**Hand-over note: grid operator, after Tuesday's visit**

They run high-voltage substations and want a four-wheeled robot that patrols the yards day and night, reads dials and switch positions, and takes thermal pictures. They operate and repair their machines themselves, and tyres worn out on gravel are a bill they complain about. We'd build 200 a year.

What they need:
- 1 m/s on gravel and concrete, and 15° ramps. Stones and cable covers 70 mm high must pass between the wheels.
- It turns round within a path 1 m wide, and passes 800 mm gates and a hut door 1.1 m high.
- Cameras at least 700 mm above ground, aimed in any compass direction, from 45° below level to 75° above. At 20 m the aim stays within 150 mm. Rain and darkness must not stop readings.
- Eight hours on a charge at a mean draw of 125 W, on 48 V.
- The existing docks stay: two contacts, 58 mm apart and 163 mm above ground.
- IP55, outdoors all year, in strong electric fields.
- Trench lids are sometimes off: it must stop before an edge. If it touches a person, it must stop before its hard bodywork reaches them.
- Crews will lean on it: 300 N on top.
- Under 80 kg, the limit of their van ramp.
- Battery, tyres and fuses are changed on site with hand tools. Other repairs may go to their workshop.

Money: €20,000 works cost each, and €60,000 for all tooling.

On our side, we are a machining and sheet-metal shop with two fitters for this line. We can pay for steel moulds up to about 300 mm, but not for body-sized ones.

**Design reasoning**

**Loads from the yard**

I design for 60 kg, or 147 N a wheel, and check load cases at 70 kg because that mass is an estimate. A 15° ramp then asks 70 × 9.81 × sin 15° × 0.135 m = 24 N m at the wheels. The hardest sideways shove on the cameras is the one that tips the robot: 687 N × 258 / 807 = 220 N.

**1. Turning in a 1 m path without eating tyres**

All four wheels steer. With kingpins 240 mm from the middle and a 380 mm wheelbase, spinning on the spot needs atan(190/240) = 38°, and I provide 45°. The bumper's corner sweeps the largest circle: 2 × √(114² + 422²) = 874 mm.
- Front steering alone puts the turning centre 380 + 240 = 620 mm from the middle at 45°. That cannot fit the path.
- Skid steering needs about 0.7 × 172 N × 190/258 × 0.135 m = 12 N m a wheel, which the drives could give. But every turn drags the tyres sideways through gravel, at the buyer's cost.

**2. Drive motors out of the wet**

The 270 mm tyres are solid with a foam core, so they cannot puncture. Each has a 200 W servo with a 30:1 right-angle gearbox, upright inside the chassis and the box on top of it. Hub motors would save the drive shafts, but would put 2.3 kg and flexing cables on every steered wheel.

With the centre of mass about 300 mm up, the rear wheels carry 71% on the ramp: 24 × 0.71 / 2 = 8.5 N m each, against 15 rated. At the 22 N m peak, the 11 mm drive shaft sees 84 MPa. Its 4 mm key presses the hub at 22,000 / 6 / (1.5 × 19) = 129 MPa, which 7075-T6 carries with a wide margin.

**3. Four wheels on the ground**

A rigid frame would lift a wheel on every stone. Two wishbones a corner, 105 mm long, give 22 mm of bump and 12 mm of droop. The drive shaft has their length and slope, so it needs no sliding joint.

The spring (4 mm wire, 11 coils) gives 16.6 N/mm. Its 15.5 mm preload makes 257 N, or 120 N at the wheel through levers of 47 and 101 mm. That is about the sprung share of 147 N.

**4. Steering torque**

A 100 W servo with a 100:1 gearbox turns a 70 mm crank, and a tie rod pulls the knuckle's 34 mm arm. At the weak lock the levers are 21.7 and 70 mm, a ratio of 0.31. The driver's limit of 30 N m gives 9.3 N m there, against an estimated need of 8.9. At the motor's own 27 N m it is only 8.4. At the strong lock the rod carries 825 N, and the 6 mm necks of its ball studs see about 290 MPa, which is why they are grade 10.9.

**5. A chassis that opens from below**

Two milled 8 mm side plates carry all suspension loads, and sheet closes the rest. The battery (51.2 V × 25 Ah = 1280 Wh) lies between the four motors. It is strapped to the floor plate and unplugs as that plate is lowered. A welded aluminium box on top holds the electronics under a gasketed lid. The four drive fuses and the converter's are in its rear wall, behind the tail panel, and the battery's own is under a screw cap on the pack's top. Inside the converter and the sealed pack, those two would be workshop jobs.

**6. Bodywork without body-sized moulds**

Injection moulds for panels this size are ruled out. The deck and four panels are ABS, vacuum-formed over cheap one-sided forms, faceted, with 6 mm blended edges. Six posts carry the deck on the box's lid. Only the pedestal's two covers, about 230 mm high, are injection moulded.

**7. Cameras that hold their aim**

A fixed column puts the lenses at about 805 mm, so a lifting mast buys nothing. Both cameras sit on one tilt shaft and look at the same target. The column and both camera housings are cut from one 88 × 82 mm extrusion, which saves dies.

Pan and tilt each have the same worm set: a 60-tooth bronze wheel and a steel worm with a 3.3° lead. It locks itself, where a belt would need a brake. The 0.18 N m stepper gives 0.18 × 60 × 0.35 = 3.8 N m. Cameras of 3 kg, 20 mm off balance, ask 0.6 N m of tilt. Starting the head in 0.1 s asks about 0.6 N m of pan. The 0.08 mm backlash at a 24 mm radius is 67 mm at 20 m.

A spot lamp serves the dark. A wiper presses its blade with 1.1 N at 38 mm, needing about 0.04 N m of its motor's 0.1.

**8. Stopping for people and trenches**

A laser sensor at each corner watches the wheel's track about 250 mm beyond the axle. The brakes give 12 N m a wheel, or 178 N at the leading pair. Braking takes weight off the trailing pair, which skids and adds only about 90 N. From 1 m/s at 70 kg the robot then stops in 70 / (2 × 268) = 0.13 m, plus 0.05 m for delay.

A contact edge lies behind the bumper's 4 mm foam skin. The bumper leads the nose by 17.6 mm, and the edge trips once it is squeezed by 2; how far the skin gives before that is to be tested. Lidar and rangers first slow the robot to 0.1 m/s, from which it stops in 6 mm, or in 9 mm down a 15° ramp, where 268 − 178 = 90 N of braking is left. If the skin gives all its 4 mm, that takes 4 + 2 + 9 = 15 mm. A bumper 7 mm further back would lead by only 10.6, and the nose would strike first. This holds for a leg square to the ground. Down a 15° ramp an upright leg leans towards the nose, whose foremost edge is 170 mm above the bumper's: 170 × tan 15° = 46 mm, more than the lead of 17.6, so there the nose still strikes first.

**Bought parts and cables**

Bought: gearmotors, drive shafts, dampers, ball joints, bearings, seals, battery, drivers, computer, lidar, camera modules and sensors. Panels and bumper plug into sealed M12 sockets outside the box. The head's leads climb beside the column, under its cover, and pass a slip ring. Antistatic tyres, bonding leads and surge arresters are meant to deal with the fields.

**Making**
- Side plates, brackets, wishbones: milled 6061. Knuckles: milled 7075.
- Floor, lid, box walls: laser-cut 5052, bent where needed. The box is welded before coating.
- Rims: A356 cast in a die, since 800 a year repay it. The spoke windows taper 4°.
- Spindle, tilt shaft, pins: turned stainless steel.
- Pedestal covers: ABS with 2.5 mm walls and 1° draft.
- Bumper: moulded polyurethane foam, 1° draft.
- Small blocks, posts and feet: printed PA12, without tools.

**Assembly**
1. Fit motors, seal flanges and brackets to the side plates, then join the chassis.
2. Build each knuckle with hub, shaft and arms, and pin it in. Add steering and damper.
3. Fit electronics and box. Close the lid with column and lidar on it.
4. Fit deck, panels and bumper.
5. Build the head on the bench, screw it on from below, then fit the covers.
6. Raise the battery on its floor plate. Fit the wheels.

**Check against the brief**
- Speed: met, 85 rpm gives 1.2 m/s. Ramp: torque met; grip on gravel to be tested.
- 70 mm obstacles: met. The lowest rigid part between the wheels is 80 mm up in full bump. Three rubber tail tabs hang lower and bend.
- 1 m path: met, 0.87 m. Gates: met, 599 mm straight and at most 741 mm with the steering on its hard stops. Hut door: met, 925 mm at the worst tilt.
- Camera height: met, about 805 mm level and 735 mm when aimed 45° down. Directions: missed in part. The head makes a full turn and tilts 90° up and down, but straight ahead the robot's own nose hides whatever lies more than about 40° below level. The patrol program is to turn the robot side-on to such targets; if the buyer won't have that, the column must grow. Aim: 67 mm from backlash in each axis, 94 mm together; the whole column to be tested.
- Rain and dark: to be tested. Only the zoom camera has a wiper; water on the thermal window blocks its view, so that needs a wiper or hood too.
- Eight hours: met at 125 W with a new, warm pack, 1000 of 1280 Wh. Frost and age may take the other 22%, so the pack's size has to be worked out for both. The draw itself is to be tested.
- Docks: met, 58 and 163 mm. At 70 kg the body sinks about 7 mm, still within the 22 mm contact faces.
- IP55 and electric fields: to be tested. Heat in the sealed box under summer sun is still to be calculated.
- Trench edges: met by calculation straight ahead on level ground. The sensors do not turn with steered wheels, so curves are to be tested. Their beams land only 24 mm outside the tyres' middle, so at full lock an edge alongside shows 24 / sin 45° = 34 mm before the wheel reaches it. The motion controller therefore slows it in curves, to 0.1 m/s at full lock, and holds it to 0.6 m/s down a 15° ramp.
- Touching a person: missed in part. The edge covers 210 mm of the front, not the tyres, and the tail has rangers only. Down a 15° ramp the nose also reaches an upright leg before the bumper does. Contact edges must span the whole front and tail, the tyres and the nose's foremost edge included, and wrap round the corners, which swing sideways when it turns on the spot; how they clear the steered wheels, the dock and the 1 m path has to be worked out.
- 300 N on top: up to 2.8 MPa under one post, and the suspension sinks on to its buffers; the deck's skin and the rest of the head to be tested. The tilt misses it: on a camera's end, 300 × 98 / 24 = 1225 N reaches the tilt wheel: 1225 / (5 × 0.8 × 0.42) = 730 MPa in one tooth, more than bronze bears. The tilt needs a slipping clutch, or the buyer must bar leaning on the head.
- Mass: 60 kg is an estimate and could grow to about 70, still under 80. To be weighed.
- Site repairs: met for the battery, the fuses and whole wheels, but missed for tyres: a new one is pressed on its rim in the workshop. Unless the buyer accepts spare wheels in place of tyres, the rim must be split, so that hand tools can change a tyre; how its halves are drawn into the tight bead, and where their screws clear the knuckle, has to be worked out. The pack's fuse is reached once the floor is lowered. A wheel has six screws, the tail panel six, the floor sixteen, with the wheels on blocks. A jack must come with it, which isn't in the model yet, to hold the battery while the floor's screws are out. Drivers and computer lie under the deck and lid, a workshop job.
- Cost: not costed. Formed panels, the shared extrusion, the shared worm set and printed small parts serve it. Quotes must be set against the €20,000 and, for all moulds, dies and forms, the €60,000. Two fitters have about 2 × 220 / 200 = 2.2 fitter-days a robot; assembly is to be timed.

Other weak spots: steering torque at the weak lock, 8.4 to 9.3 N m against 8.9, and the outer drive joint, which bends an estimated 49° of its 50° at full lock and droop, and would pass 50° on the steering's hard stops. The first needs a stronger gearmotor and driver or a better lever ratio, the second a joint that bends further or less droop.

The model below has neither the wider contact edges nor a split rim yet. Its release waits for the edges, for the other changes and sums called for above, and for either the rim or the buyer's word on spare wheels.

design.py (build123d, millimetres) builds the pieces and their assembly, and ends with product, the parts list, where each made piece names the folder of its shop programs. Its other words: bodies: what moves as one, the first standing still; joins: how the copies of a body hold; joints: a tree, each at 0 in the pose drawn; stops: copies that meet at the end of a range; loops: pins that close a linkage; couples: gears, screws, belts and cables; rolls: how it runs on the floor; springs: their two ends; cables: drawn only; order: each copy with the way it comes from, and how far; show: about six seconds of the product at work; along: threaded on before the wire is fixed; bends: pressed aside as the other moves; yearly: how many are made in a year; spec: the ratings, loads, sizes and flows of such a product; drives: what moves each axis; tools: tool points with their payload; tolerances: datums, sizes and fits that matter, by piece. Part 1 of 5:

FILE: design.py
"""Four-wheel substation inspection robot. The nose points to -y; the robot's left is +x."""

import math
from collections import defaultdict
from functools import cache

from build123d import *


CUT, KEEP = Mode.SUBTRACT, Mode.INTERSECT
X, Y, Z = Vector(1, 0, 0), Vector(0, 1, 0), Vector(0, 0, 1)
BOTH = (-1, 1)

# Metric screws
PITCH = {3: 0.5, 4: 0.7, 5: 0.8, 6: 1, 8: 1.25}
TAP_DRILL = {3: 2.5, 4: 3.3, 5: 4.2, 6: 5, 8: 6.8}
CLEAR = {3: 3.4, 4: 4.5, 5: 5.5, 6: 6.6, 8: 8.4}
CLINCH_HOLE, NUT_M6, GROMMET_D, DOWEL_D, DOWEL_L, QUARTER_INCH = 5.4, 5.2, 11.5, 4, 16, 6.35
DOWEL_SLIP = DOWEL_D + 0.04
DIAMOND_D, DIAMOND_L, DIAMOND = DOWEL_D - 0.04, 6, [(1.4, 0), (0, 3), (-1.4, 0), (0, -3)]

# Bearing fits (k5 journals, N7 seats), and gaskets of rubber and of foam with the gaps that squeeze them
JOURNAL_OVER, SEAT_UNDER, SEAL_T, SEAL_GAP, FOAM_T, FOAM_GAP = 0.01, 0.02, 1, 0.8, 1.5, 1

# Wheels
TYRE_D, TYRE_W, TREAD_BARS, BEAD_STRETCH = 270, 80, 60, 2
WHEELBASE, TRACK, AXLE_Z = 380, 516, TYRE_D / 2
BEAD_R, BEAD_W, FLANGE_R, BACK_FLANGE_R, RIM_BACK, RIM_FACE = 96, 54, 104, 100, -31, 40
BARREL_R, DISC_Z, DISC_T, SPOKES = (92, 89), 29, 8, 6
WHEEL_PCD, HUB_PILOT, HUB_D = 40, 24, 54

# Suspension: both wishbones and the drive shaft have one length and one slope.
KINGPIN_X, ARM, DROOP, SWING = 240, 105, 15, (-12, 7)
PIVOT_X = KINGPIN_X - ARM * math.cos(math.radians(DROOP))
RISE = ARM * math.sin(math.radians(DROOP))
LOWER_BALL, UPPER_BALL, KING_STUD, KINGPIN_L = 88, 196, 16, 25
LOWER_PIVOT, UPPER_PIVOT, DRIVE_Z = LOWER_BALL + RISE, UPPER_BALL + RISE, AXLE_Z + RISE
ARM_T, ARM_BOSS, ARM_EYE, SOCKET_D, BUSH_D, PIN_D = 12, 16, 30, 22, 10, 8
RACE_W, EYE_BORE = 9, 19.5
CIRCLIP_D, CIRCLIP_T, CIRCLIP_GROOVE, CIRCLIP_LAND, EYE_COLLAR = 23, 1, 1.1, 1.5, 27  # DIN 472, size 22
EYE_MOUTH = RACE_W / 2 + CIRCLIP_GROOVE + CIRCLIP_LAND
LOWER_HALF, UPPER_HALF, LUG = 30, 9, 8
LOWER_SCREWS, UPPER_SCREWS, BRACKET_T = [(-20, 15), (20, 15)], [(0, -18), (0, 23)], 8
STUD_PAD_Z, STUD_PAD_GAP, STUD_PAD_R = 10.5, 11, 3
DAMPER_FOOT, DAMPER_TOP, DAMPER_BALL, DAMPER_STUD = 63, (-8, 16), 13, 11
ANGLE_BALL, ANGLE_STUD, ANGLE_SOCKET, ANGLE_NECK, DAMPER_NECK = 13, 13, 25, 6, 6.8
DAMPER_Y = UPPER_HALF + LUG + DAMPER_STUD
SPRING_D, SPRING_WIRE, SPRING_COILS, SPRING_START, SPRING_PRELOAD = 28, 4, 11, 33, 15.5
SEAT_SPIGOT, SPIGOT_PLAY, BUFFER = 3, 0.4, (6, 16, 10)

# Knuckle and hub, measured outward from the kingpin
KNUCKLE_W, KNUCKLE_WEB, YOKE, HUB_BEARING = 46, 13, 17, (20, 37, 13)
KNUCKLE_FACE = YOKE + HUB_BEARING[2]
LEVER_T, STEER_ARM = 6, 34
KNUCKLE_LOW, KNUCKLE_TOP = LOWER_BALL + KING_STUD - AXLE_Z, UPPER_BALL - KING_STUD - LEVER_T - AXLE_Z
CAP_SCREWS, LEVER_SCREWS = (16, 20), [(22, -14), (22, 14)]
STUB_D, STUB_L, KEY_W, KEY_TOP = 12, 23, 4, 7.8  # DIN 6885
HUB_L, HUB_FLOOR = TRACK / 2 + DISC_Z - KINGPIN_X - YOKE, STUB_L + 1
GEARBOX_PCD, SEAL_FLANGE = 52, 48
JOINT_R, JOINT_CAGE, JOINT_ANGLE, DRIVE_SHAFT_D, PLUNGE = 15, 11.5, 50, 11, 1.5
OUTPUT_X = PIVOT_X - YOKE - PLUNGE
MOTOR_PLUGS = [(-34, s * 14, 124) for s in BOTH]

# Steering
STEER_RANGE, CRANK_X, CRANK, CRANK_REST, DRIVE_SQUARE = 45, 136, 70, 15, 11
CRANK_T, CRANK_HUB, CRANK_W, CRANK_EYE, TIE_ROD = 8, (23, 14), 14, 24, 60
HEEL_L, HEEL_W, HEEL_BEND = 52, 10, 27
CRANK_Y = STEER_ARM + CRANK * math.cos(math.radians(CRANK_REST))
TIE_X = CRANK_X + CRANK * math.sin(math.radians(CRANK_REST))
TIE = (KINGPIN_X - TIE_X) / math.cos(math.radians(DROOP))
TIE_Z = AXLE_Z + KNUCKLE_TOP - ANGLE_STUD
CRANK_Z = TIE_Z + TIE * math.sin(math.radians(DROOP)) + ANGLE_STUD
CRANK_FOOT = CRANK_Z - (CRANK_HUB[1] - CRANK_T) / 2
STEER_BODY, STEER_DROP, STEER_FLANGE, STEER_FLANGE_T, STEER_BOLTS = 34, 45, 44, 6, 18
STEER_BEARING, STEER_SEAL, STEER_SPACER, STEER_Y = (15, 28, 7), (15, 22, 4), 29, WHEELBASE / 2 - CRANK_Y
STEER_KEY, STEER_KEY_SEAT, STEER_KEY_TOP = (5, 28), 3, 9.8  # DIN 6885
STEER_STUB, STEER_OUTPUT, STEER_PLUG_Z = STEER_KEY[1] + 3, (24, 35), 84

# Chassis
CHASSIS_X, CHASSIS_Y, CHASSIS_Z, CHASSIS_H = 118, 254, 122, 131
SIDE_T, FLOOR_T, TOP_T, END_T = 8, 3, 5, 2
FLOOR_Z, TOP_Z = CHASSIS_Z - FOAM_GAP, CHASSIS_Z + CHASSIS_H + TOP_T
EDGE_SCREWS, END_SCREW_Y, END_SCREW_Z = (-236, -142, -45, 45, 142, 236), 243, (137, 188, 238)
FRONT_STUDS = [(33, 151), (102, 148)]
SILL, SILL_SCREW_X = 20, 38

# Battery
BATTERY, BATTERY_PLUG, STRAP_Y, STRAP_X = (170, 286, 124), (16, 14), 85, 99
PAD, PAD_GAP, PAD_X, PAD_Z, END_STOP_SCREWS = (30, 20, 5), 3.5, 60, 17, (50, 160)

# Body shell: each facet of the left half is given by three points of its plane.
SKIN, DECK_T, EDGE_R, GLUE_GAP = 3, 5, 6, 0.12
NOSE_SEAM, TAIL_SEAM, SEAM = -278, 278, 1
BELT = [(0, -406, 389), (105, -396, 389), (166, -360, 388), (205, -295, 387), (210, -156, 382), (193, -71, 380),
        (195, 31, 376), (208, 112, 373), (197, 302, 363), (128, 358, 360), (0, 358, 360)]
FRONT_FACETS = [(*BELT[0:2], (0, -350, 430)), (*BELT[1:3], (95, -337, 428)), (*BELT[2:4], (180, -280, 419)),
                (*BELT[3:5], (183, -200, 422)), (*BELT[4:6], (162, -68, 434)),
                (*BELT[0:2], (0, -387, 350)), (*BELT[1:3], (166, -305, 285)), (*BELT[2:4], (169, -308, 275)),
                (*BELT[3:5], (186, -200, 292)), (*BELT[4:6], (170, -88, 270)),
                ((0, -30, 0), (9, -30, 0), (0, -30, 9))]
WAIST_FACETS = [(*BELT[5:7], (163, 0, 434)), (*BELT[5:7], (167, 0, 250)),
                ((0, -190, 0), (9, -190, 0), (0, -190, 9)), ((0, 170, 0), (9, 170, 0), (0, 170, 9))]
LAMP_FACET = ((0, 322, 412), (100, 322, 412), (0, 296, 436))
REAR_FACETS = [(*BELT[6:8], (165, 53, 434)), (*BELT[7:9], (173, 275, 420)), (*BELT[8:10], (168, 284, 420)),
               (*BELT[9:11], LAMP_FACET[0]), LAMP_FACET,
               (*BELT[6:8], (188, 128, 292)), (*BELT[7:9], (177, 292, 284)), (*BELT[8:10], (150, 292, 231)),
               (*BELT[9:11], (0, 320, 230)), ((0, -10, 0), (9, -10, 0), (0, -10, 9))]
CHIN_FACETS = [((0, -389, 350), (95, -389, 350), (0, -368, 230)), ((98, -389, 350), (152, -342, 350), (92, -368, 230)),
               ((152, -342, 350), (160, -290, 350), (146, -318, 230)), ((0, -369.5, 238), (92, -369.5, 238), (0, -362, 228)),
               ((0, -255, 0), (9, -255, 0), (0, -255, 9))]
# The hollow over each headlamp, and the step under the deck's front edge
EYE_RIM, EYE_FLOOR = [(90, -376, 405), (150, -343, 404), (153, -333, 409), (88, -356, 419)], (102, -355, 407)
EYE_FACETS = [(EYE_RIM[k - 1], corner, EYE_FLOOR) for k, corner in enumerate(EYE_RIM)]
BROW_LIP, BROW_FLOOR = [(0, -369, 416), (78, -366, 413)], [(0, -356, 418), (66, -354, 415.5)]
BROW_FACETS = [(*BROW_LIP, BROW_FLOOR[0]), (*BROW_FLOOR, (0, -349, 430)), (BROW_LIP[1], BROW_FLOOR[1], (78, -348, 426)), ((-15, 0, 0), (-15, 9, 0), (-15, 0, 9))]
VENT_CREST = [(88, -393, 334), (112, -384, 334), (126, -367, 285), (94, -377, 253)]
VENT_FACETS = [(*VENT_CREST[0:2], VENT_CREST[3]), (*VENT_CREST[0:2], (100, -379, 352)), (*VENT_CREST[1:3], (130, -345, 310)),
               (*VENT_CREST[2:4], (111, -352, 253)), (VENT_CREST[3], VENT_CREST[0], (79, -379, 300)),
               ((0, -328, 0), (9, -328, 0), (0, -328, 9))]
# The ledge and the raised panel of the tail: lower and upper corner of the crest, then of the foot inside the body
TAIL_RELIEF = [((98, 364, 353), (98, 364, 367), (130, 338, 325), (130, 338, 383)),
               ((88, 342.5, 385.5), (88, 330, 403.5), (106, 338, 360), (106, 305, 408))]
VENT = [(91, 331, 3.5), (108, 331, 3.5), (121, 285, 3.5), (96, 257, 3.5)]
HEADLAMP = [(108, -386, 3), (160, -354, 4), (180, -294, 2.7), (172, -301, 2.7), (156, -344, 4), (100, -379, 3)]
LAMP_FEED = (135, -348, 393.5)
NOSE_TRIM = [(0, 428), (95, 424), (150, 421), (184, 415), (215, 415), (215, 298), (186, 298, 11), (168, 272), (142, 228), (0, 228)]
TAIL_TRIM = [(0, 433), (110, 431), (174, 417), (215, 417), (215, 282), (176, 282, 11), (152, 230), (0, 230)]
SIDE_TRIM = [(NOSE_SEAM + SEAM, 415), (-146, 419), (-68, 426), (53, 426), (136, 420), (TAIL_SEAM - SEAM, 418),
             (TAIL_SEAM - SEAM, 286), (130, 292, 6), (62, 250), (-80, 250), (-120, 292, 6), (NOSE_SEAM + SEAM, 296)]
DECK_Z, DECK_FLAT = 454, 447
DECK_FLANK = ((131, 0, DECK_FLAT), (131, 9, DECK_FLAT), (186, 0, 425))
DECK_FACETS = [((0, 0, DECK_FLAT), (9, 0, DECK_FLAT), (0, 9, DECK_FLAT)), DECK_FLANK,
               ((0, -215, DECK_FLAT), (9, -215, DECK_FLAT), (0, -354, 435)), ((60, -345, 434), (188, -272, 421), (110, -160, DECK_FLAT)),
               ((0, 268, DECK_FLAT), (9, 268, DECK_FLAT), (0, 300, 439))]
SPINE_FACETS = [((0, 0, DECK_Z), (9, 0, DECK_Z), (0, 9, DECK_Z)), ((92, -50, DECK_Z), (72, 270, DECK_Z), (112, -50, DECK_FLAT)),
                ((92, -50, DECK_Z), (72, -225, DECK_Z), (112, -50, DECK_FLAT)), ((72, -225, DECK_Z), (35, -258, DECK_Z), (70, -275, 441)),
                ((0, -258, DECK_Z), (35, -258, DECK_Z), (0, -305, 439)), ((0, 282, DECK_Z), (9, 282, DECK_Z), (0, 296, 440))]
DECK_EDGE = [(0, -354), (95, -340, 300), (189, -274, 5), (186, -146, 40), (168, -68, 40), (170, 53, 40), (182, 136, 40),
             (177, 284, 5), (120, 301, 80), (0, 301)]
TAIL_SLOT, TAIL_LAND, TAIL_LENS = (100, 416, 422.5), 309, [(0, 1), (116, 1, 3), (138, 22, 2), (0, 22)]
STATUS_AT, STATUS_BARS, STATUS_PITCH, STATUS_L, STATUS_W, STATUS_LEAN = (-14, 407), 6, 12, 24, 6, 35
SEAT_D = 11.5
SIDE_SEAT, SIDE_SCREWS = 182, [(-250, 398), (-140, 398), (190, 398), (254, 388), (-254, 314), (254, 314)]
NOSE_SCREWS = [(46, -385, 368), (46, -370, 278)]
TAIL_SCREWS = [(46, 340, 322), (46, 330, 278)]
PANEL_FEET, FOOT_H = {"side": [(138, -28), (138, 28)], "nose": [(134, -268)], "tail": [(134, 268)]}, 14

# Bumper
BUMPER_Y, BUMPER_Z, BUMPER_H, BUMPER_BEVEL, FOAM_DRAFT = -422, 200, 25, 6, 1
BUMPER_RAKE = (122, 20)  # from here the wings' underside rises outward, at this angle
BUMPER_PLAN = [(0, BUMPER_Y), (114, BUMPER_Y, 14), (151, -334, 8), (139, -321, 8), (100, -350, 10), (0, -350)]
EDGE_STRIP, EDGE_T, EDGE_H, BUMPER_SKIN, BUMPER_BAR, EDGE_LEAD = 105, 25, 12, 4, (10, 15), 5
EDGE_Y, EDGE_Z, EDGE_SLEEVE = BUMPER_Y + BUMPER_SKIN + EDGE_T, BUMPER_Z + BUMPER_BAR[1] / 2, BUMPER_BAR[0] + 4
HORN_TENON = (11, 5)
HORN = [(HORN_TENON[0], 0), (58, 44, 2), (53, 49, 2), (-9, 6, 8), (-HORN_TENON[0], 0)]
HORN_AT, HORN_ANGLE, HORN_T = (130, -347), 42, 8

# Deck fittings
LIDAR_Y, LIDAR_Z = -180, 449
LIDAR_D, LIDAR_H, LIDAR_PINS = 103.3, 71.7, 88.9  # puck lidar: one 1/4-20 screw and two dowels
RISER_D, RISER_TOP, RISER_SCREWS, RISER_WEB, LIDAR_OUTLET = 142, 468, (44, 10), 7, 42
ANTENNA_X, ANTENNA_Y, ANTENNA_Z, ANTENNA_WEB = 145, 252, 452, 2.5
STOP_Y = 262

# Pedestal
PED_W, PED_WALL, PED_TOP, PED_DRAFT, INSET_T = 112, 2.5, 686, 1, 7
PED_SIDE = [(-80, DECK_Z), (-19, 674), (25, PED_TOP), (118, PED_TOP - 1.2), (118, 646), (88, 631), (76, DECK_Z)]
WINDOW_W, WINDOW_Z, WINDOW_BEVEL, REAR_WINDOW_Z = 64, (509, 625), 6, (515, 618)
INSET_SCREW_Z, INSET_SCREW_IN, INSET_BOSS = (494, 620), 8.5, 9
RIB, RIB_SETBACK, RIB_DRAFT = 1.4, 3, 0.6

# Head
PAN_Y, PAN_POSE, TILT_Z = 80, 5, 807
HEAD_W, HEAD_L, HEAD_Z, HEAD_H = 110, 176, 705, 160
CAM_X, CAM_W, CAM_H, CAM_L = 108, 88, 82, 196

# Equipment box
BOX_X, BOX_Y, BOX_H, BOX_T, BOX_LIP, LID_T = 109, 262, 150, 2, 18, 4
BOX_FLANGE_T, MOTOR_NOTCH, LID_DOWEL_Y, DOWEL_SLOT = 4, (BOX_X + 3, 23), 170, (6.5, 4.3)
LID_Z = TOP_Z + BOX_H + FOAM_GAP + LID_T
FOOT_HOLE, LIP_HOLE = 12, 11
SIDE_FOOT_Y, SIDE_LIP_Y, END_FOOT_X, END_LIP_X = (-180, 0, 180), (-235, -150, -40, 40, 150, 235), (-70, 70), (-45, 45)
FUSE_X, FUSE_Z, FUSE_BACK, BOX_VENT_Z = (22, 50), 348, 30, 382
POST_Y, POST_Z, POST_SPACER, POST_LEG = (-124, 124, 218), 398, 20, 5
PORT_D, SOCKET_BACK, PLUG_END, ARRESTER_END = 12.3, 8, 33, 22
SIDE_GLANDS, SIDE_SOCKET, SIDE_ARRESTER = [(s * 150, 292) for s in BOTH], (-212, 366), (212, 366)
END_SOCKET_Z, FRONT_SOCKETS = 310, {"front drop sensors": -39, "sensor plate": -13, "headlamps": 13, "bumper": 39}
REAR_SOCKETS = {"tail light": -24, "rear drop sensors": 0, "stop button": 24}
LID_GLAND, HEAD_SOCKETS = (0, LIDAR_Y + LIDAR_OUTLET), [(s * 14, -36) for s in BOTH]
LID_SCREWS = [(s * (BOX_X + LIP_HOLE), y) for s in BOTH for y in SIDE_LIP_Y] + [(x, s * (BOX_Y + LIP_HOLE)) for s in BOTH for x in END_LIP_X]
LID_DOWELS = [(s * (BOX_X + LIP_HOLE), -s * LID_DOWEL_Y) for s in BOTH]
SIDE_FEET = [(s * (BOX_X - FOOT_HOLE), y) for s in BOTH for y in SIDE_FOOT_Y]
END_FEET = {end: [(x, end * (BOX_Y + LIP_HOLE)) for x in END_FOOT_X] for end in BOTH}
BOX_SCREWS = SIDE_FEET + END_FEET[-1] + END_FEET[1]
DRIVER, DRIVER_Y, DRIVER_Z, DRIVER_HOLE, DRIVER_PITCH = (76, 116, 26), 68, 344, 48, 18
DRIVER_SOCKETS = ("link", "bus", "supply", "steering", "wheel", "encoder")
SENSOR_POST, SENSOR_Y, SENSOR_AT, SPEAKER_Z = (46, 344), -327, (107, 289), 314
RANGER_FACE, RANGER_L, RANGER_TAIL = -378, 62, 8

# Electronic units: middle (x, y), then width, length and height
ON_TOP_PLATE = {"Contactor": ((-52, 0), (42, 46, 44)), "Converter": ((52, -12), (58, 90, 30)), "Safety relay": ((-52, -95), (45, 76, 44)),
                "Inertial unit": ((-8, -45), (30, 36, 16)), "Motion controller": ((25, -113), (100, 44, 26))}
UNDER_LID = {"Computer": ((0, 145), (146, 120, 52)), "Ethernet switch": ((-45, -97), (60, 90, 28)), "Radio": ((45, -97), (60, 90, 24)),
             "Circuit breaker": ((0, 28), (60, 44, 26)), "Brake chopper": ((0, -232), (70, 30, 30))}
SPEAKER, REAR_SENSOR_AT = (44, 44, 22), (78, 208)
DROP_SENSOR, DROP_PITCH, DROP_AT, DROP_LEAN, DROP_SCREW = (20, 32, 12), 25.4, (121, 274, 234), 45, (121, 265)
POWER_BOARD, POWER_AT, POWER_HOLES, BOARD_T, BOARD_LIFT = (140, 84), (0, 98), (64, 36), 1.6, 10
POWER_IN, POWER_OUT, PRECHARGE_PLUG, CHOPPER_PLUG, FUSE_PAD_X, FUSE_PADS = (0, -30), (58, 16), (-18, 10), (16, 10), 38, (2.15, 6)
BATTERY_HOLE, BATTERY_SOCKET, MAIN_SWITCH = (0, 22), (28, 28, 16), (0, 222)

# Bumper bracket and charging block
BRACKET_SCREWS, BUMPER_SCREWS = [(x, 222) for x in (-80, -30, 30, 80)], [(x, EDGE_Y + BUMPER_BAR[0] / 2) for x in (-90, -30, 30, 90)]
CHARGE_Z, CHARGE_OUT, CONTACT_X, CHARGE_SCREWS, TAIL_TABS = 163, 40, 29, (-62, 62), [(x, 130) for x in (-80, 0, 80)]
END_FACE = CHASSIS_Y + 2 * END_T

# Column and pan bearing
COLUMN_Y, COLUMN_TOP, HEAD_PLATE_T, COVER_SCREWS = 28, 657, 8, (530, 600)
PROFILE_WALL, PROFILE_R, PORTS = 3, 6, (38, 35)
SPINDLE_Z, SPINDLE_PCD, NECK_D, NECK_Z, NECK_PCD = COLUMN_TOP + HEAD_PLATE_T, 40, 56, 674, 46
SPINDLE_FLANGE, SPINDLE_PILOT, COLLAR_D, COLLAR_T, COLLAR_SCREWS = 7, 22, 66, 3, [(s * 18, PAN_Y - 40) for s in BOTH]
HEAD_BEARING, SHAFT_BORE, PAN_SEAT = (20, 32, 7), 12.5, 680
PLATE_T, HEAD_WALL, HEAD_PORTS, CARRIER_PCD, CAM_HUB_PCD = 8, 6, (48, 81), 46, 31
PAN_GAP = HEAD_Z + 4 - PAN_SEAT - 2 * HEAD_BEARING[2]
HEAD_BOARD, HEAD_BOARD_Y, HEAD_BOARD_HOLES, MICROPHONE, BREATHER = (84, 48), -58, (37, 19), (-28, 58), (-4, 66)
HEAD_PLUGS = {"microphone": (24, -68), "tilt encoder": (-14, -40), "tilt motor": (13, -40), "pan encoder": (26, -40), "slip ring": (0, -49), "pan motor": (35, -50),
              "thermal": (-14, -77), "wiper": (0, -77), "lamp": (11, -77), "zoom": (25, -77)}

# Worm sets of pan and tilt: z is the wheel's axis, and the worm lies along y
MODULE, TEETH, WORM_PITCH_D, WHEEL_FACE, BACKLASH = 0.8, 60, 14, 5, 0.08  # run-out and the dowels take 0.035 of the backlash at most
LEAD, LEAD_ANGLE = math.pi * MODULE, math.degrees(math.atan(MODULE / WORM_PITCH_D))
WHEEL_PITCH_R = MODULE * TEETH / 2 / math.cos(math.radians(LEAD_ANGLE))
CENTRES = WHEEL_PITCH_R + WORM_PITCH_D / 2
WORM_ROOT, WORM_TIP = WORM_PITCH_D / 2 - 1.25 * MODULE, WORM_PITCH_D / 2 + MODULE
THROAT = WORM_TIP - math.sqrt(WORM_TIP ** 2 - (WHEEL_FACE / 2) ** 2)
WORM_HIGH, WORM_BEARING, WORM_HALF, WORM_THREAD, CHEEK = 19, (10, 19, 5), 28, 10, (22, 30.2)
NEMA_SIDE, NEMA_HOLE, NEMA_PILOT = 35, 13, 22  # NEMA 14
WORM_FEET, WORM_DOWELS, READER_SCREWS = ([(CENTRES + x, s * y) for s in BOTH] for x, y in ((6, 8), (6, 17), (0, 26)))
WHEEL_HUB, WHEEL_SCREW, WORM_SCREW, SHAFT_FLAT, LEAD_HOLE_X = 17, 9, 18, 9, 18
PAN_WHEEL_Z, TILT_WHEEL_X = HEAD_Z + PLATE_T + WORM_HIGH, WORM_HIGH + HEAD_WALL - HEAD_W / 2
HUB_BORE, WORM_SHIM, TILT_SHIM = HEAD_BEARING[0] + 0.03, 0.2, 0.5  # the shims are chosen to leave 0.03 of end play
TILT_SEAL, TILT_END, TILT_END_FLAT = (19, 27, 4), 18, 8
CAM_HUB_BORE, CAM_HUB_RECESS = TILT_END + 0.03, TILT_END + 2.4
SLIP_RING_Z = PAN_WHEEL_Z + WHEEL_HUB + 7
# A screw in the tilt shaft meets one of two dowels in the shell at 95 degrees, so the cameras' leads cannot wind up.
TILT_STOP_X, TILT_STOP_FLAT, TILT_STOP_R, TILT_STOP_ANGLE = 44, 11, 28.5, 106

# Cameras, measured from the middle of a housing
CAM_TUBE, CAM_INSIDE = CAM_L / 2 - PLATE_T, CAM_X - CAM_W / 2 + PROFILE_WALL
THERMAL_WINDOW, ZOOM_WINDOW, LENS_DROP, WIPER_AT, WIPER_L = 46, 50, -3, (31, 24), 66
SLED_Z, SLED_SCREWS, MODULE_SCREWS = PROFILE_WALL - CAM_H / 2 + 0.3, (-9, 9), (-55, -10)
THERMAL_BEZEL, WIPER_LIFT, WIPER_HUB, BLADE_L, BLADE_H = 1.5, 2, 6, 52, 5
BLADE_AT, BLADE_FLOAT, WIPER_STUD = WIPER_L - 2 - BLADE_L / 2, 1, (PLATE_T + WIPER_LIFT + WIPER_HUB - 1, 4.2)
O_RING, WIPER_SPRING = 1.5, {"wire": 0.25, "outer": 3, "active_coils": 6, "free_length": 8.5, "fitted_length": 4.5}
WIPER_SEAL, WIPER_PILOT, WIPER_FLANGE, WIPER_SCREWS = (5, 12, 4), 8, 2, [(-10, 0), (0, -10)]
POD_SCREWS, POD_HOLE, POD_LAMP_Z = (-60, -48), -72, 12


# Features

def outline(corners):
    """A sketch through corners (u, v) or (u, v, radius); radii that would overlap share their side."""
    points, count = [Vector(c[:2]) for c in corners], len(corners)
    sides = [points[(k + 1) % count] - p for k, p in enumerate(points)]
    need = [c[2] * math.tan(math.radians(sides[k - 1].get_angle(sides[k])) / 2) if len(c) > 2 else 0 for k, c in enumerate(corners)]
    room = [min(1, side.length / (need[k] + need[(k + 1) % count] + 1e-12)) for k, side in enumerate(sides)]
    back = [need[k] * min(room[k - 1], room[k]) for k in range(count)]
    ends = [(p - sides[k - 1].normalized() * back[k], p + sides[k].normalized() * back[k]) for k, p in enumerate(points)]
    with BuildSketch() as sketch:
        with BuildLine():
            for k, (start, end) in enumerate(ends):
                if (start - ends[k - 1][1]).length > 1e-6:
                    Line(ends[k - 1][1], start)
                if back[k]:
                    TangentArc(start, end, tangent=sides[k - 1])
        make_face()
    return sketch.sketch


def mirrored(half):
    """The whole outline from the half that starts and ends on u = 0."""
    kept = [c for c, beside in zip(half, [half[1], *half[1:-1], half[-2]]) if c[0] or c[1] != beside[1]]
    return kept + [(-c[0], *c[1:]) for c in reversed(half) if c[0]]


def oblong(u0, u1, v0, v1, r=0):
    return [(u, v, r) if r else (u, v) for u, v in ((u0, v0), (u1, v0), (u1, v1), (u0, v1))]


def square(u, v):
    return [(a * u, b * v) for a in BOTH for b in BOTH]


def circle_of(count, d, first=0):
    turns = [math.radians(first + 360 * k / count) for k in range(count)]
    return [(d / 2 * math.cos(t), d / 2 * math.sin(t)) for t in turns]


def prism(axis, corners, start, end, mode=Mode.ADD):
    """Extrudes an outline in (y, z) along "x", in (x, z) along "y", or in (x, y) along "z"."""
    plane, way = {"x": (Plane.YZ, X), "y": (Plane.XZ, Y), "z": (Plane.XY, Z)}[axis]
    extrude(Pos(way * start) * (plane * outline(corners)), end - start, dir=way, mode=mode)


def block(x0, x1, y0, y1, z0, z1, mode=Mode.ADD):
    with Locations(((x0 + x1) / 2, (y0 + y1) / 2, (z0 + z1) / 2)):
        Box(abs(x1 - x0), abs(y1 - y0), abs(z1 - z0), mode=mode)


def turned(corners, mode=Mode.ADD):
    """Revolves an outline in (radius, z) about z."""
    revolve(Plane.XZ * outline(corners), Axis.Z, mode=mode)


def bosses(d, points, way, length, mode=Mode.ADD):
    with Locations([Plane(Vector(p), z_dir=way) for p in points]):
        Cylinder(d / 2, length, align=(Align.CENTER, Align.CENTER, Align.MIN), mode=mode)


def holes(d, points, way, depth):
    bosses(d, points, way, depth, CUT)


def tapped(d, points, way, depth):
    """Blind threads, with the tapping drill two pitches deeper."""
    holes(d, points, way, depth)
    holes(TAP_DRILL[d], points, way, depth + 2 * PITCH[d])


def ring(bore, d, length, edge=0):
    with BuildPart() as part:
        turned(oblong(bore / 2, d / 2, 0, length))
        if edge:
            chamfer(part.edges().filter_by(GeomType.CIRCLE), edge)
    return part.part


def seat(d, point, way, depth):
    """A bore with a lead-in."""
    with BuildPart() as bore:
        turned([(0, 0), (d / 2 + 0.5, 0), (d / 2, 0.5), (d / 2, depth), (0, depth)])
    with Locations(Plane(Vector(point), z_dir=way)):
        add(bore.part, mode=CUT)


def folded(line, t):
    """The section of a sheet whose middle follows the line, bent square at an inner radius of t."""
    points = [Vector(p) for p in line]
    ways = [(b - a).normalized() for a, b in zip(points, points[1:])]
    sides = []
    for s in BOTH:
        side = []
        for p, before, after in zip(points, [ways[0], *ways], [*ways, ways[-1]]):
            turn = before.cross(after).Z
            q = p + Z.cross(before + after if turn else before) * s * t / 2
            side.append((q.X, q.Y, t if turn * s > 0 else 2 * t) if turn else (q.X, q.Y))
        sides.append(side)
    return sides[0] + sides[1][::-1]


# Standard parts

def hexagon(flats):
    return circle_of(6, flats / math.cos(math.pi / 6))


@cache
def make_cap_screw(d, length):
    head = {3: 5.5, 4: 7, 5: 8.5, 6: 10, QUARTER_INCH: 9.5}[d] / 2
    with BuildPart() as part:
        turned([(0, -length), (0.4 * d, -length), (d / 2, 0.1 * d - length), (d / 2, 0), (head, 0), (head, 0.9 * d), (0.9 * head, d), (0, d)])
        prism("z", hexagon(0.8 * d), 0.45 * d, d, CUT)
    return part.part


@cache
def make_button_screw(d, length):
    with BuildPart() as part:
        turned([(0, -length), (0.4 * d, -length), (d / 2, 0.1 * d - length), (d / 2, 0), (0.95 * d, 0), (0.95 * d, 0.1 * d),
                (0.75 * d, 0.4 * d, 0.6 * d), (0.4 * d, 0.55 * d), (0, 0.55 * d)])
        prism("z", hexagon(0.62 * d), 0.2 * d, d, CUT)
    return part.part


@cache
def make_set_screw(d, length):
    with BuildPart() as part:
        turned([(0, -length), (0.38 * d, -length), (d / 2, 0.12 * d - length), (d / 2, 0), (0, 0)])
        prism("z", hexagon(d / 2), -0.4 * length, 0, CUT)
    return part.part


@cache
def make_nut(d, flats, height):
    with BuildPart() as part:
        prism("z", hexagon(flats), 0, height)
        holes(d, [(0, 0, 0)], Z, height)
    return part.part


@cache
def make_washer(bore, d, thickness):
    return ring(bore, d, thickness)


@cache
def make_dowel():
    with BuildPart() as part:
        bosses(DOWEL_D, [(0, 0, 0)], Z, DOWEL_L)
        chamfer(part.edges().filter_by(GeomType.CIRCLE), 0.4)
    return part.part


def make_diamond_pin():
    """A dowel with a p6 shank, whose head bears only on two lands, across the line to its fellow."""
    shank, r, head = DOWEL_L - DIAMOND_L, DOWEL_D / 2 + 0.01, DIAMOND_D / 2
    with BuildPart() as part:
        turned([(0, shank), (head, shank), (head, DOWEL_L - 0.5), (head - 0.5, DOWEL_L), (0, DOWEL_L)])
        prism("z", DIAMOND, shank, DOWEL_L, KEEP)
        turned([(0, 0), (r - 0.5, 0), (r, 0.5), (r, shank), (0, shank)])
    return part.part


@cache
def make_clinch_nut():
    with BuildPart() as part:
        turned([(2, -0.9), (CLINCH_HOLE / 2, -0.9), (CLINCH_HOLE / 2, 0), (3.95, 0), (3.95, 2), (2, 2)])
    return part.part


@cache
def make_inner_ring(bore, d, width):
    return ring(bore, bore + 0.32 * (d - bore), width)


@cache
def make_outer_ring(bore, d, width):
    """The outer ring with the balls and seals, which lie back from its faces."""
    race, land = (bore + 0.32 * (d - bore)) / 2 + 0.03, (d - 0.3 * (d - bore)) / 2
    with BuildPart() as part:
        turned([(race, 0.3), (land, 0.3), (land, 0), (d / 2, 0), (d / 2, width), (land, width), (land, width - 0.3), (race, width - 0.3)])
    return part.part


@cache
def make_lip_seal(bore, d, width):
    with BuildPart() as part:
        turned([(bore / 2 + 0.6, 0), (d / 2, 0), (d / 2, width), (d / 2 - 1.2, width), (d / 2 - 1.2, 1.2), (bore / 2 + 1.6, 1.2),
                (bore / 2 + 1.2, width - 0.6), (bore / 2, width - 0.6), (bore / 2, width - 1.6)])
    return part.part


@cache
def make_gland(d):
    flats = d + 3
    with BuildPart() as part:
        turned([(d / 2 - 2.5, -8), (d / 2, -8), (d / 2, 5.5), (flats / 2 + 0.9, 5.5), (flats / 2 + 0.9, flats + 1), (d / 2, flats + 6), (d / 2 - 2.5, flats + 6)])
        prism("z", hexagon(flats), 0, 3.5)
        holes(d - 5, [(0, 0, 0)], Z, 4)
    return part.part


@cache
def make_bulkhead(nose):
    """A sealed M12 fitting that a nut holds in a wall."""
    with BuildPart() as part:
        bosses(12, [(0, 0, -SOCKET_BACK)], Z, SOCKET_BACK + nose)
        prism("z", hexagon(15), 0, 3.5)
    return part.part


@cache
def make_fuse_holder():
    """Its sealed cap unscrews by hand and brings the fuse out with it."""
    with BuildPart() as part:
        add(make_bulkhead(5))
        turned([(0, -FUSE_BACK), (5, -FUSE_BACK), (5, 4.5), (7.5, 4.5), (7.5, 16, 1.5), (0, 16)])
    return part.part


@cache
def make_cable_plug():
    with BuildPart() as part:
        turned([(6, 4.5), (7.5, 4.5), (7.5, 16), (6.5, 16), (6.5, PLUG_END - 7), (4.5, PLUG_END), (0, PLUG_END), (0, 12), (6, 12)])
    return part.part


@cache
def make_grommet():
    r = GROMMET_D / 2
    with BuildPart() as part:
        turned([(r - 0.8, -6), (r - 0.3, -6), (r + 0.04, -5.5), (r + 0.04, 0), (r + 1.2, 0), (r + 1.2, 1), (r - 0.8, 1, 0.8)])
    return part.part


@cache
def make_tie_rod():
    with BuildPart() as part:
        bosses(6, [(0, 0, 0)], -Z, TIE_ROD)
    return part.part


@cache
def make_insert(d, length):
    with BuildPart() as part:
        turned(oblong(d / 2, d / 2 + 0.5, -length, 0))
    return part.part


# Wheel: z is the axle, pointing outward, from the tyre's mid-plane.

@cache
def make_tyre():
    r, w, bead, bore = TYRE_D / 2, TYRE_W / 2, BEAD_W / 2, BEAD_R - BEAD_STRETCH
    half = [(r - 2, 1), (r, 1), (r, 14), (r - 5.5, w - 3, 14), (r - 20, w, 8), (FLANGE_R + 0.5, bead + 5), (FLANGE_R + 0.5, bead), (bore, bead)]
    zigzag = [(3.5 * (-1) ** k, z) for k, z in enumerate((-42, -29, -20, -10, 0, 10, 20, 29, 42))]
    with BuildPart() as groove:
        prism("x", [(y - 1.3, z) for y, z in zigzag] + [(y + 1.3, z) for y, z in reversed(zigzag)], r - 18, r + 1)
        prism("y", [(r - 20, -43), (r - 15, -41), (r - 6.5, -30), (r - 3, -10), (r - 3, 10), (r - 6.5, 30), (r - 15, 41), (r - 20, 43)], -9, 9, CUT)
    with BuildPart() as part:
        turned(half + [(c[0], -c[1], *c[2:]) for c in reversed(half)])
        turned(oblong(r - 26, r - 23, 2 - w, w - 2, 1))
        with PolarLocations(0, TREAD_BARS, 180 / TREAD_BARS):
            add(groove.part, mode=CUT)
    return part.part


def spoke_disc():
    """The cast star of crossed spokes, with a pointed boss on the face ring at each tip."""
    top = DISC_Z + DISC_T
    large = [(0, 41, 3), (25, 62, 8), (35, 79, 4), (0, 93, 75), (-35, 79, 4), (-25, 62, 8)]
    small = [(32, -13, 2.5), (68, 0, 2.5), (32, 13, 2.5)]
    with BuildPart() as disc:
        bosses(2 * BARREL_R[0] + 4, [(0, 0, DISC_Z)], Z, DISC_T)
        for place in PolarLocations(0, SPOKES).locations:
            extrude(place * Pos(0, 0, top) * outline([(78, 0, 1.5), (93, -10), (93, 10)]), RIM_FACE - top, dir=Z, taper=5)
            for window in (large, small):
                extrude(place * Pos(0, 0, top) * Rot(180, 0, 0) * outline(window), DISC_T, dir=-Z, taper=4, mode=CUT)
        turned([(0, top), (29, top), (27, top + 1), (0, top + 1)])
    return disc.part


@cache
def make_rim():
    bead = BEAD_W / 2
    with BuildPart() as part:
        turned([(BARREL_R[0], RIM_BACK), (BACK_FLANGE_R - 1, RIM_BACK), (BACK_FLANGE_R, RIM_BACK + 1), (BACK_FLANGE_R, -bead), (BEAD_R, -bead), (BEAD_R, bead),
                (FLANGE_R, bead), (FLANGE_R, RIM_FACE - 6), (FLANGE_R - 3, RIM_FACE), (BARREL_R[0], RIM_FACE),
                (BARREL_R[0] - 1, DISC_Z + DISC_T), (BARREL_R[1], DISC_Z)])
        add(spoke_disc())
        turned([(0, DISC_Z), (HUB_PILOT / 2 + 0.5, DISC_Z), (HUB_PILOT / 2, DISC_Z + 0.5), (HUB_PILOT / 2, DISC_Z + 4.5), (0, DISC_Z + 4.5)], CUT)
        holes(CLEAR[6], [(*p, DISC_Z) for p in circle_of(SPOKES, WHEEL_PCD)], Z, 12)
    return part.part


@cache
def make_hub():
    """From the bearing's inner face outward along z; it ends short of that face, so that the end screw clamps the bearing."""
    seat, pilot = (HUB_BEARING[0] + JOURNAL_OVER) / 2, HUB_PILOT / 2 - 0.02
    with BuildPart() as part:
        turned([(STUB_D / 2, 0.3), (seat - 0.5, 0.3), (seat, 0.8), (seat, HUB_BEARING[2]), (12.5, HUB_BEARING[2]), (12.5, HUB_L - 9),
                (HUB_D / 2, HUB_L - 9), (HUB_D / 2, HUB_L), (pilot, HUB_L), (pilot, HUB_L + 3), (pilot - 0.5, HUB_L + 3.5),
                (9.5, HUB_L + 3.5), (9.5, HUB_FLOOR), (STUB_D / 2, HUB_FLOOR)])
        block(0, KEY_TOP, -KEY_W / 2, KEY_W / 2, 0, HUB_L, CUT)
        holes(6, [(*p, HUB_L) for p in circle_of(SPOKES, WHEEL_PCD)], -Z, 9)
    return part.part


# Knuckle: the origin is where kingpin and axle cross.

@cache
def make_knuckle():
    w = KNUCKLE_W / 2
    with BuildPart() as part:
        prism("z", [(-10, -6, 8), (KNUCKLE_WEB, -w, 6), (KNUCKLE_FACE, -w), (KNUCKLE_FACE, w), (KNUCKLE_WEB, w, 6), (-10, 6, 8)], KNUCKLE_LOW, KNUCKLE_TOP)
        block(-11, KNUCKLE_WEB, -w, w, -18, 24, CUT)
        holes(31, [(KNUCKLE_FACE, 0, 0)], -X, KNUCKLE_FACE - KNUCKLE_WEB)
        seat(HUB_BEARING[1] - SEAT_UNDER, (KNUCKLE_FACE, 0, 0), -X, HUB_BEARING[2])
        tapped(3, [(KNUCKLE_FACE, *p) for p in square(*CAP_SCREWS)], -X, 7.5)
        tapped(5, [(*p, KNUCKLE_TOP) for p in LEVER_SCREWS], -Z, 12)
        holes(8, [(0, 0, 0)], Z, KNUCKLE_TOP)
        holes(6, [(0, 0, 0)], -Z, -KNUCKLE_LOW)
    return part.part


@cache
def make_bearing_cap():
    with BuildPart() as part:
        prism("z", oblong(-22, 22, -26, 26, 5), 0, 2)
        holes(32, [(0, 0, 0)], Z, 2)
        holes(CLEAR[3], square(*CAP_SCREWS), Z, 2)
    return part.part


@cache
def make_steering_arm():
    with BuildPart() as part:
        prism("z", [(-9, -8, 6), (13, -21, 6), (29, -21, 4), (29, 21, 6), (9, STEER_ARM + 10, 9), (-9, STEER_ARM + 10, 9)], 0, LEVER_T)
        holes(CLEAR[8], [(0, 0)], Z, LEVER_T)
        holes(CLEAR[5], LEVER_SCREWS, Z, LEVER_T)
        holes(8, [(0, STEER_ARM)], Z, LEVER_T)
    return part.part


def ball_race(ball, mouth, waist):
    r, w = SOCKET_D / 2, RACE_W / 2
    with BuildPart() as part:
        turned([(mouth, -w), (r, -w), (r, w), (mouth, w), waist, (waist[0], -waist[1])])
        Sphere(ball + 0.03, mode=CUT)
    return part.part


@cache
def make_kingpin_socket():
    return ball_race(7, 8.5, (5.5, 3.5))


@cache
def make_kingpin_stud():
    with BuildPart() as part:
        Sphere(7)
        turned([(0, 0), (3.3, 0), (3.3, 8), (4.5, KING_STUD - 4), (4, KING_STUD), (4, KING_STUD + 14), (3.2, KING_STUD + 15), (0, KING_STUD + 15)])
        prism("z", hexagon(10), KING_STUD - 4, KING_STUD)
    return part.part


@cache
def make_swivel_race():
    return ball_race(8, 9.5, (7, 2.4))


@cache
def make_swivel_ball():
    with BuildPart() as part:
        Sphere(8)
        bosses(11, [(0, 0, KING_STUD)], -Z, KINGPIN_L - 0.1)
        holes(PIN_D, [(0, 0, KING_STUD)], -Z, KINGPIN_L)
    return part.part


@cache
def make_race_circlip():
    """DIN 472, as it lies in its groove, with the lugs toward -x."""
    gap, lug_x = 4.5, -8
    lugs = [(lug_x, s * gap) for s in BOTH]
    with BuildPart() as part:
        bosses(CIRCLIP_D, [(0, 0)], Z, CIRCLIP_T)
        holes(19, [(-0.5, 0)], Z, CIRCLIP_T)
        block(-CIRCLIP_D, 0, -gap, gap, 0, CIRCLIP_T, CUT)
        bosses(3.8, lugs, Z, CIRCLIP_T)
        holes(2, lugs, Z, CIRCLIP_T)
    return part.part


@cache
def make_kingpin():
    """ISO 7379 shoulder screw, from its shoulder."""
    r = PIN_D / 2 - 0.02
    with BuildPart() as part:
        turned([(0, -11), (2.4, -11), (3, -10.4), (3, 0), (r, 0), (r, KINGPIN_L), (6.5, KINGPIN_L), (6.5, KINGPIN_L + 5.5), (0, KINGPIN_L + 5.5)])
        prism("z", hexagon(4), KINGPIN_L + 2, KINGPIN_L + 6, CUT)
    return part.part


# Wishbones: the origin is on the pivot, and x runs to the ball.

def arm_ends(half, knuckle, rib=()):
    """The round boss on the pivot, and the eye for the ball joint. Its shoulder lies toward the knuckle, so the wheel's load seats the race;
    a circlip in its collar holds the race when the wheel drops."""
    r, t = ARM_BOSS / 2, ARM_T / 2
    top = [(-r, r, r - 0.5), (10, r), (10, t), *rib, (ARM + 20, t)]
    prism("y", top + [(c[0], -c[1], *c[2:]) for c in reversed(top)], -40, 40, KEEP)
    holes(BUSH_D, [(0, -half, 0)], Y, 2 * half)
    bosses(EYE_COLLAR, [X * ARM], -knuckle, EYE_MOUTH)
    holes(EYE_BORE, [(ARM, 0, t)], -Z, ARM_T)
    seat(SOCKET_D - SEAT_UNDER, X * ARM - knuckle * EYE_MOUTH, knuckle, EYE_MOUTH + RACE_W / 2)
    holes(CIRCLIP_D, [X * ARM - knuckle * RACE_W / 2], -knuckle, CIRCLIP_GROOVE)


@cache
def make_lower_arm():
    h, land, eye = LOWER_HALF, UPPER_HALF + LUG, ARM_EYE / 2
    side = [(52, 5, 5), (12, h - 12, 10), (-8, h - 12), (-8, h), (14, h, 20), (DAMPER_FOOT - 9, land, 20), (DAMPER_FOOT + 9, land, 20), (ARM + eye, eye - 2, 13)]
    with BuildPart() as part:
        prism("z", side + [(c[0], -c[1], *c[2:]) for c in reversed(side)], -9, 9)
        arm_ends(h, Z, [(DAMPER_FOOT + s * ARM_BOSS / 2, z / 2) for s in BOTH for z in (ARM_BOSS, ARM_T)[::s]])
        for s in BOTH:
            holes(8, [(DAMPER_FOOT, s * land, 0)], -s * Y, 15)
        holes(TAP_DRILL[8], [(DAMPER_FOOT, land, 0)], -Y, 2 * land)
    return part.part


@cache
def make_upper_arm():
    h, eye = UPPER_HALF, ARM_EYE / 2
    side = [(-8, h), (16, h, 20), (ARM - 28, 8, 12), (ARM - 10, eye, 12), (ARM + eye, eye, eye - 0.5)]
    with BuildPart() as part:
        prism("z", side + [(c[0], -c[1], *c[2:]) for c in reversed(side)], -9, 9)
        arm_ends(h, -Z)
    return part.part


def bracket(half, low, high, lug_top, screws, pads=False):
    """A fork for a wishbone, with the origin on the pivot."""
    back, wide, gap = CHASSIS_X - PIVOT_X, half + LUG, half + 1.1
    top = [(gap, STUD_PAD_Z, STUD_PAD_R), (STUD_PAD_GAP / 2, STUD_PAD_Z), (STUD_PAD_GAP / 2, high)] if pads else [(gap, high)]
    with BuildPart() as part:
        block(back, back + BRACKET_T, -wide, wide, low, high)
        prism("y", [(back, -9), (9, -9, 8), (9, lug_top, 8), (back, lug_top)], -wide, wide)
        prism("x", mirrored([(0, low), (gap, low), *top, (0, high)]), back + BRACKET_T, 10, CUT)
        holes(PIN_D, [(0, -wide, 0)], Y, 2 * wide)
        holes(CLEAR[6], [(back, *p) for p in screws], X, BRACKET_T)
    return part.part


@cache
def make_lower_bracket():
    return bracket(LOWER_HALF, -9, 22, 22, LOWER_SCREWS)


@cache
def make_upper_bracket():
    """Above the wishbone, a pad on the inside of each lug takes the whole thread of the damper's stud."""
    with BuildPart() as part:
        add(bracket(UPPER_HALF, -25, 29, 25, UPPER_SCREWS, pads=True))
        holes(8, [(DAMPER_TOP[0], -30, DAMPER_TOP[1])], Y, 60)
    return part.part


def pivot_pin(half):
    """Head under z = 0, groove for a DIN 6799 clip of size 6."""
    r, grip = PIN_D / 2 - 0.015, 2 * (half + LUG) + 0.1
    with BuildPart() as part:
        turned([(0, -2), (5.5, -2), (5.5, 0), (r, 0), (r, grip), (3, grip), (3, grip + 0.8), (r, grip + 0.8), (r, grip + 2), (r - 0.5, grip + 2.5), (0, grip + 2.5)])
    return part.part


@cache
def make_lower_pin():
    return pivot_pin(LOWER_HALF)


@cache
def make_upper_pin():
    return pivot_pin(UPPER_HALF)


@cache
def make_pivot_bush():
    with BuildPart() as part:
        turned([(PIN_D / 2 + 0.01, -9), (BUSH_D / 2, -9), (BUSH_D / 2, 0), (7.5, 0), (7.5, 1), (PIN_D / 2 + 0.01, 1)])
    return part.part


@cache
def make_pin_clip():
    with BuildPart() as part:
        add(ring(6, 12, 0.7))
        prism("z", [(0, -2.5), (7, -3.5), (7, 3.5), (0, 2.5)], 0, 1, CUT)
    return part.part


def damper_foot(swing=0):
    slope = math.radians(DROOP + swing)
    return Vector(PIVOT_X + DAMPER_FOOT * math.cos(slope), 0, LOWER_PIVOT - DAMPER_FOOT * math.sin(slope))


DAMPER_HEAD = Vector(PIVOT_X + DAMPER_TOP[0], 0, UPPER_PIVOT + DAMPER_TOP[1])
DAMPER = (DAMPER_HEAD - damper_foot()).length
STROKE = [DAMPER - (DAMPER_HEAD - damper_foot(swing)).length for swing in reversed(SWING)]
SPRING_L, PISTON_Z = DAMPER - 2 * SPRING_START, 80


@cache
def make_damper_body():
    collar, end = DAMPER - SPRING_START, DAMPER - ANGLE_SOCKET
    low, high = PISTON_Z + STROKE[0], PISTON_Z + 8 + STROKE[1]
    with BuildPart() as part:
        turned([(3.03, 52), (9, 52), (9, collar - 3), (3, collar - 3), (3, end + 10), (0, end + 10), (0, high), (7, high), (7, low), (3.03, low)])
    return part.part


@cache
def make_damper_rod():
    with BuildPart() as part:
        turned([(0, ANGLE_SOCKET - 10), (3, ANGLE_SOCKET - 10), (3, PISTON_Z), (6.97, PISTON_Z), (6.97, PISTON_Z + 8), (0, PISTON_Z + 8)])
    return part.part


@cache
def make_spring():
    return ring(SPRING_D - 2 * SPRING_WIRE, SPRING_D, SPRING_L)


@cache
def make_spring_seat():
    face = SPRING_START - ANGLE_SOCKET
    top, r = face + SEAT_SPIGOT, (SPRING_D - SPIGOT_PLAY) / 2 - SPRING_WIRE
    with BuildPart() as part:
        turned([(3, 0), (6, 0), (SPRING_D / 2, face - 3), (SPRING_D / 2, face), (r, face), (r, top - 0.5), (r - 0.5, top), (3, top)])
    return part.part


@cache
def make_angle_socket(ball):
    """The shank lies along z; the stud leaves along +x."""
    with BuildPart() as part:
        Sphere(0.75 * ball)
        turned([(0, 0), (0.42 * ball, 0), (0.42 * ball, 9), (ball / 2, 12), (ball / 2, ANGLE_SOCKET), (0, ANGLE_SOCKET)])
        block(0.3 * ball, ball, -ball, ball, -ball, 0.6 * ball, CUT)
        Sphere(ball / 2 + 0.03, mode=CUT)
        holes(6, [(0, 0, ANGLE_SOCKET)], -Z, 13)
    return part.part


@cache
def make_angle_stud(ball, d, reach, waist):
    r, neck = d / 2, waist / 2
    with BuildPart() as part:
        Sphere(ball / 2)
        turned([(0, 0), (neck, 0), (neck, ball / 2 + 1), (r, reach - 3), (r, reach + 11.5), (r - 0.6, reach + 12), (0, reach + 12)])
        prism("z", hexagon(d + 3), reach - 3, reach)
    return part.part


# Wheel drive: a shaft with a constant-velocity joint at each end. The outer one bends 49 degrees at full lock and droop.

@cache
def make_joint_bell():
    bend = math.radians(JOINT_ANGLE)
    apex, mouth = DRIVE_SHAFT_D / 2 / math.sin(bend), 2 * JOINT_R
    with BuildPart() as part:
        Sphere(JOINT_R)
        turned([(0, 0), (9, 0), (9, 14), (12, YOKE - 1), (12, YOKE), (STUB_D / 2 - 0.01, YOKE), (STUB_D / 2 - 0.01, YOKE + STUB_L - 0.5), (5.5, YOKE + STUB_L), (0, YOKE + STUB_L)])
        block(0, KEY_TOP - 0.3, -KEY_W / 2 + 0.01, KEY_W / 2 - 0.01, YOKE + 2, YOKE + STUB_L - 2)
        holes(6, [(0, 0, YOKE + STUB_L)], -Z, 16)
        Sphere(JOINT_CAGE + 0.03, mode=CUT)
        turned([(0, apex), (mouth * math.tan(bend), apex - mouth), (0, apex - mouth)], CUT)
    return part.part


@cache
def make_drive_shaft():
    with BuildPart() as part:
        bosses(DRIVE_SHAFT_D, [(0, 0, 0)], Z, ARM)
        with Locations((0, 0, 0), (0, 0, ARM)):
            Sphere(JOINT_CAGE)
    return part.part


@cache
def make_joint_boot():
    bore, cuff = DRIVE_SHAFT_D / 2, JOINT_R + 1.5
    folds = [p for k in range(3) for p in ((cuff - 2.5 - 2.5 * k, 8 + 5.5 * k), (cuff - 0.5 - 2.5 * k, 11 + 5.5 * k, 1))]
    with BuildPart() as part:
        turned([(bore, -0.5), (cuff, -0.5), (cuff, 6), *folds, (bore + 1.5, 24.5), (bore + 1.5, 29), (bore, 29)])
        Sphere(JOINT_R + 0.03, mode=CUT)
    return part.part


@cache
def make_wheel_motor():
    """Planetary stage, bevel box, servo motor, brake, encoder and two sockets that point up; the face that is screwed on lies at x = 0."""
    with BuildPart() as part:
        bosses(62, [(0, 0, 0)], -X, 42)
        bosses(36, [(0, 0, 0)], X, 3)
        prism("x", oblong(-30, 30, -30, 30, 5), -102, -42)
        for low, high, half, r in ((30, 40, 30, 4), (40, 104, 29, 9), (104, 138, 30, 6)):
            prism("z", oblong(-72 - half, -72 + half, -half, half, r), low, high)
        bosses(54, [(-72, 0, 138)], Z, 22)
        bosses(12, [(x, y, z - 12) for x, y, z in MOTOR_PLUGS], -X, 10)
        bosses(14, MOTOR_PLUGS, -Z, 20)
        holes(25.1, [(3, 0, 0)], -X, 27)
        holes(5, [(0, *p) for p in circle_of(4, GEARBOX_PCD, 45)], -X, 11)
    return part.part


@cache
def make_wheel_motor_output():
    """The hollow output shaft, inward along z. It ends short of the inner joint's shoulder, so that the greased stub floats in it."""
    with BuildPart() as part:
        add(ring(STUB_D, 25, OUTPUT_X - CHASSIS_X + SIDE_T + 23.95, 0.3))
        block(0, KEY_TOP, -KEY_W / 2, KEY_W / 2, 0, STUB_L + 2, CUT)
    return part.part


@cache
def make_seal_flange():
    half = SEAL_FLANGE / 2
    with BuildPart() as part:
        prism("z", oblong(-half, half, -half, half, 6), 0, 3.5)
        turned([(0, -4), (17.5, -4), (17.98, -3.5), (17.98, 0), (0, 0)])
        seat(32, (0, 0, -4), Z, 6)
        holes(27, [(0, 0, 0)], Z, 4)
        holes(CLEAR[5], circle_of(4, GEARBOX_PCD, 45), Z, 4)
    return part.part


# Steering unit: z = 0 is the top plate's upper face.
# At 30 N m the key bears 87 MPa and the crank's square 68. With the side panel off, the motor lifts 34 off its shaft, past a notch in the lid, and swings out foot first.

STEER_SEAT = 6 - STEER_DROP
STEER_COLLAR = STEER_SEAT + 2 * STEER_BEARING[2] + STEER_SPACER
STEER_WAIST, STEER_RELIEF = STEER_BEARING[0] - 0.2, (STEER_SEAT + STEER_BEARING[2] + 1, STEER_COLLAR - STEER_BEARING[2] - 1)
STEER_FOOT, STEER_SHOULDER = CRANK_FOOT - TOP_Z + 0.5, CRANK_FOOT - TOP_Z + CRANK_HUB[1]


@cache
def make_steering_housing():
    r, bore, half = STEER_BODY / 2 - 0.03, STEER_BEARING[1] / 2, STEER_FLANGE / 2
    lip, seal, floor = STEER_SEAL[0] / 2 + 1.5, STEER_SEAL[1] / 2, STEER_SEAT - STEER_SEAL[2] - 0.5
    with BuildPart() as part:
        turned([(lip, -STEER_DROP), (r - 3, -STEER_DROP), (r, 5 - STEER_DROP), (r, 0), (29.5, 0), (29.5, STEER_FLANGE_T), (bore + 0.5, STEER_FLANGE_T),
                (bore, STEER_FLANGE_T - 0.5), (bore, STEER_SEAT), (seal, STEER_SEAT), (seal, floor), (lip, floor)])
        block(-half, half, -half, half, -STEER_DROP, STEER_FLANGE_T, KEEP)
        holes(CLEAR[4], square(STEER_BOLTS, STEER_BOLTS), Z, STEER_FLANGE_T)
    return part.part


@cache
def make_steering_spacer():
    return ring(24.5, STEER_BEARING[1] - 0.1, STEER_SPACER)


def key_outline():
    w, length = STEER_KEY
    return oblong(-w / 2, w / 2, STEER_FLANGE_T + 1, STEER_FLANGE_T + 1 + length, w / 2 - 0.1)
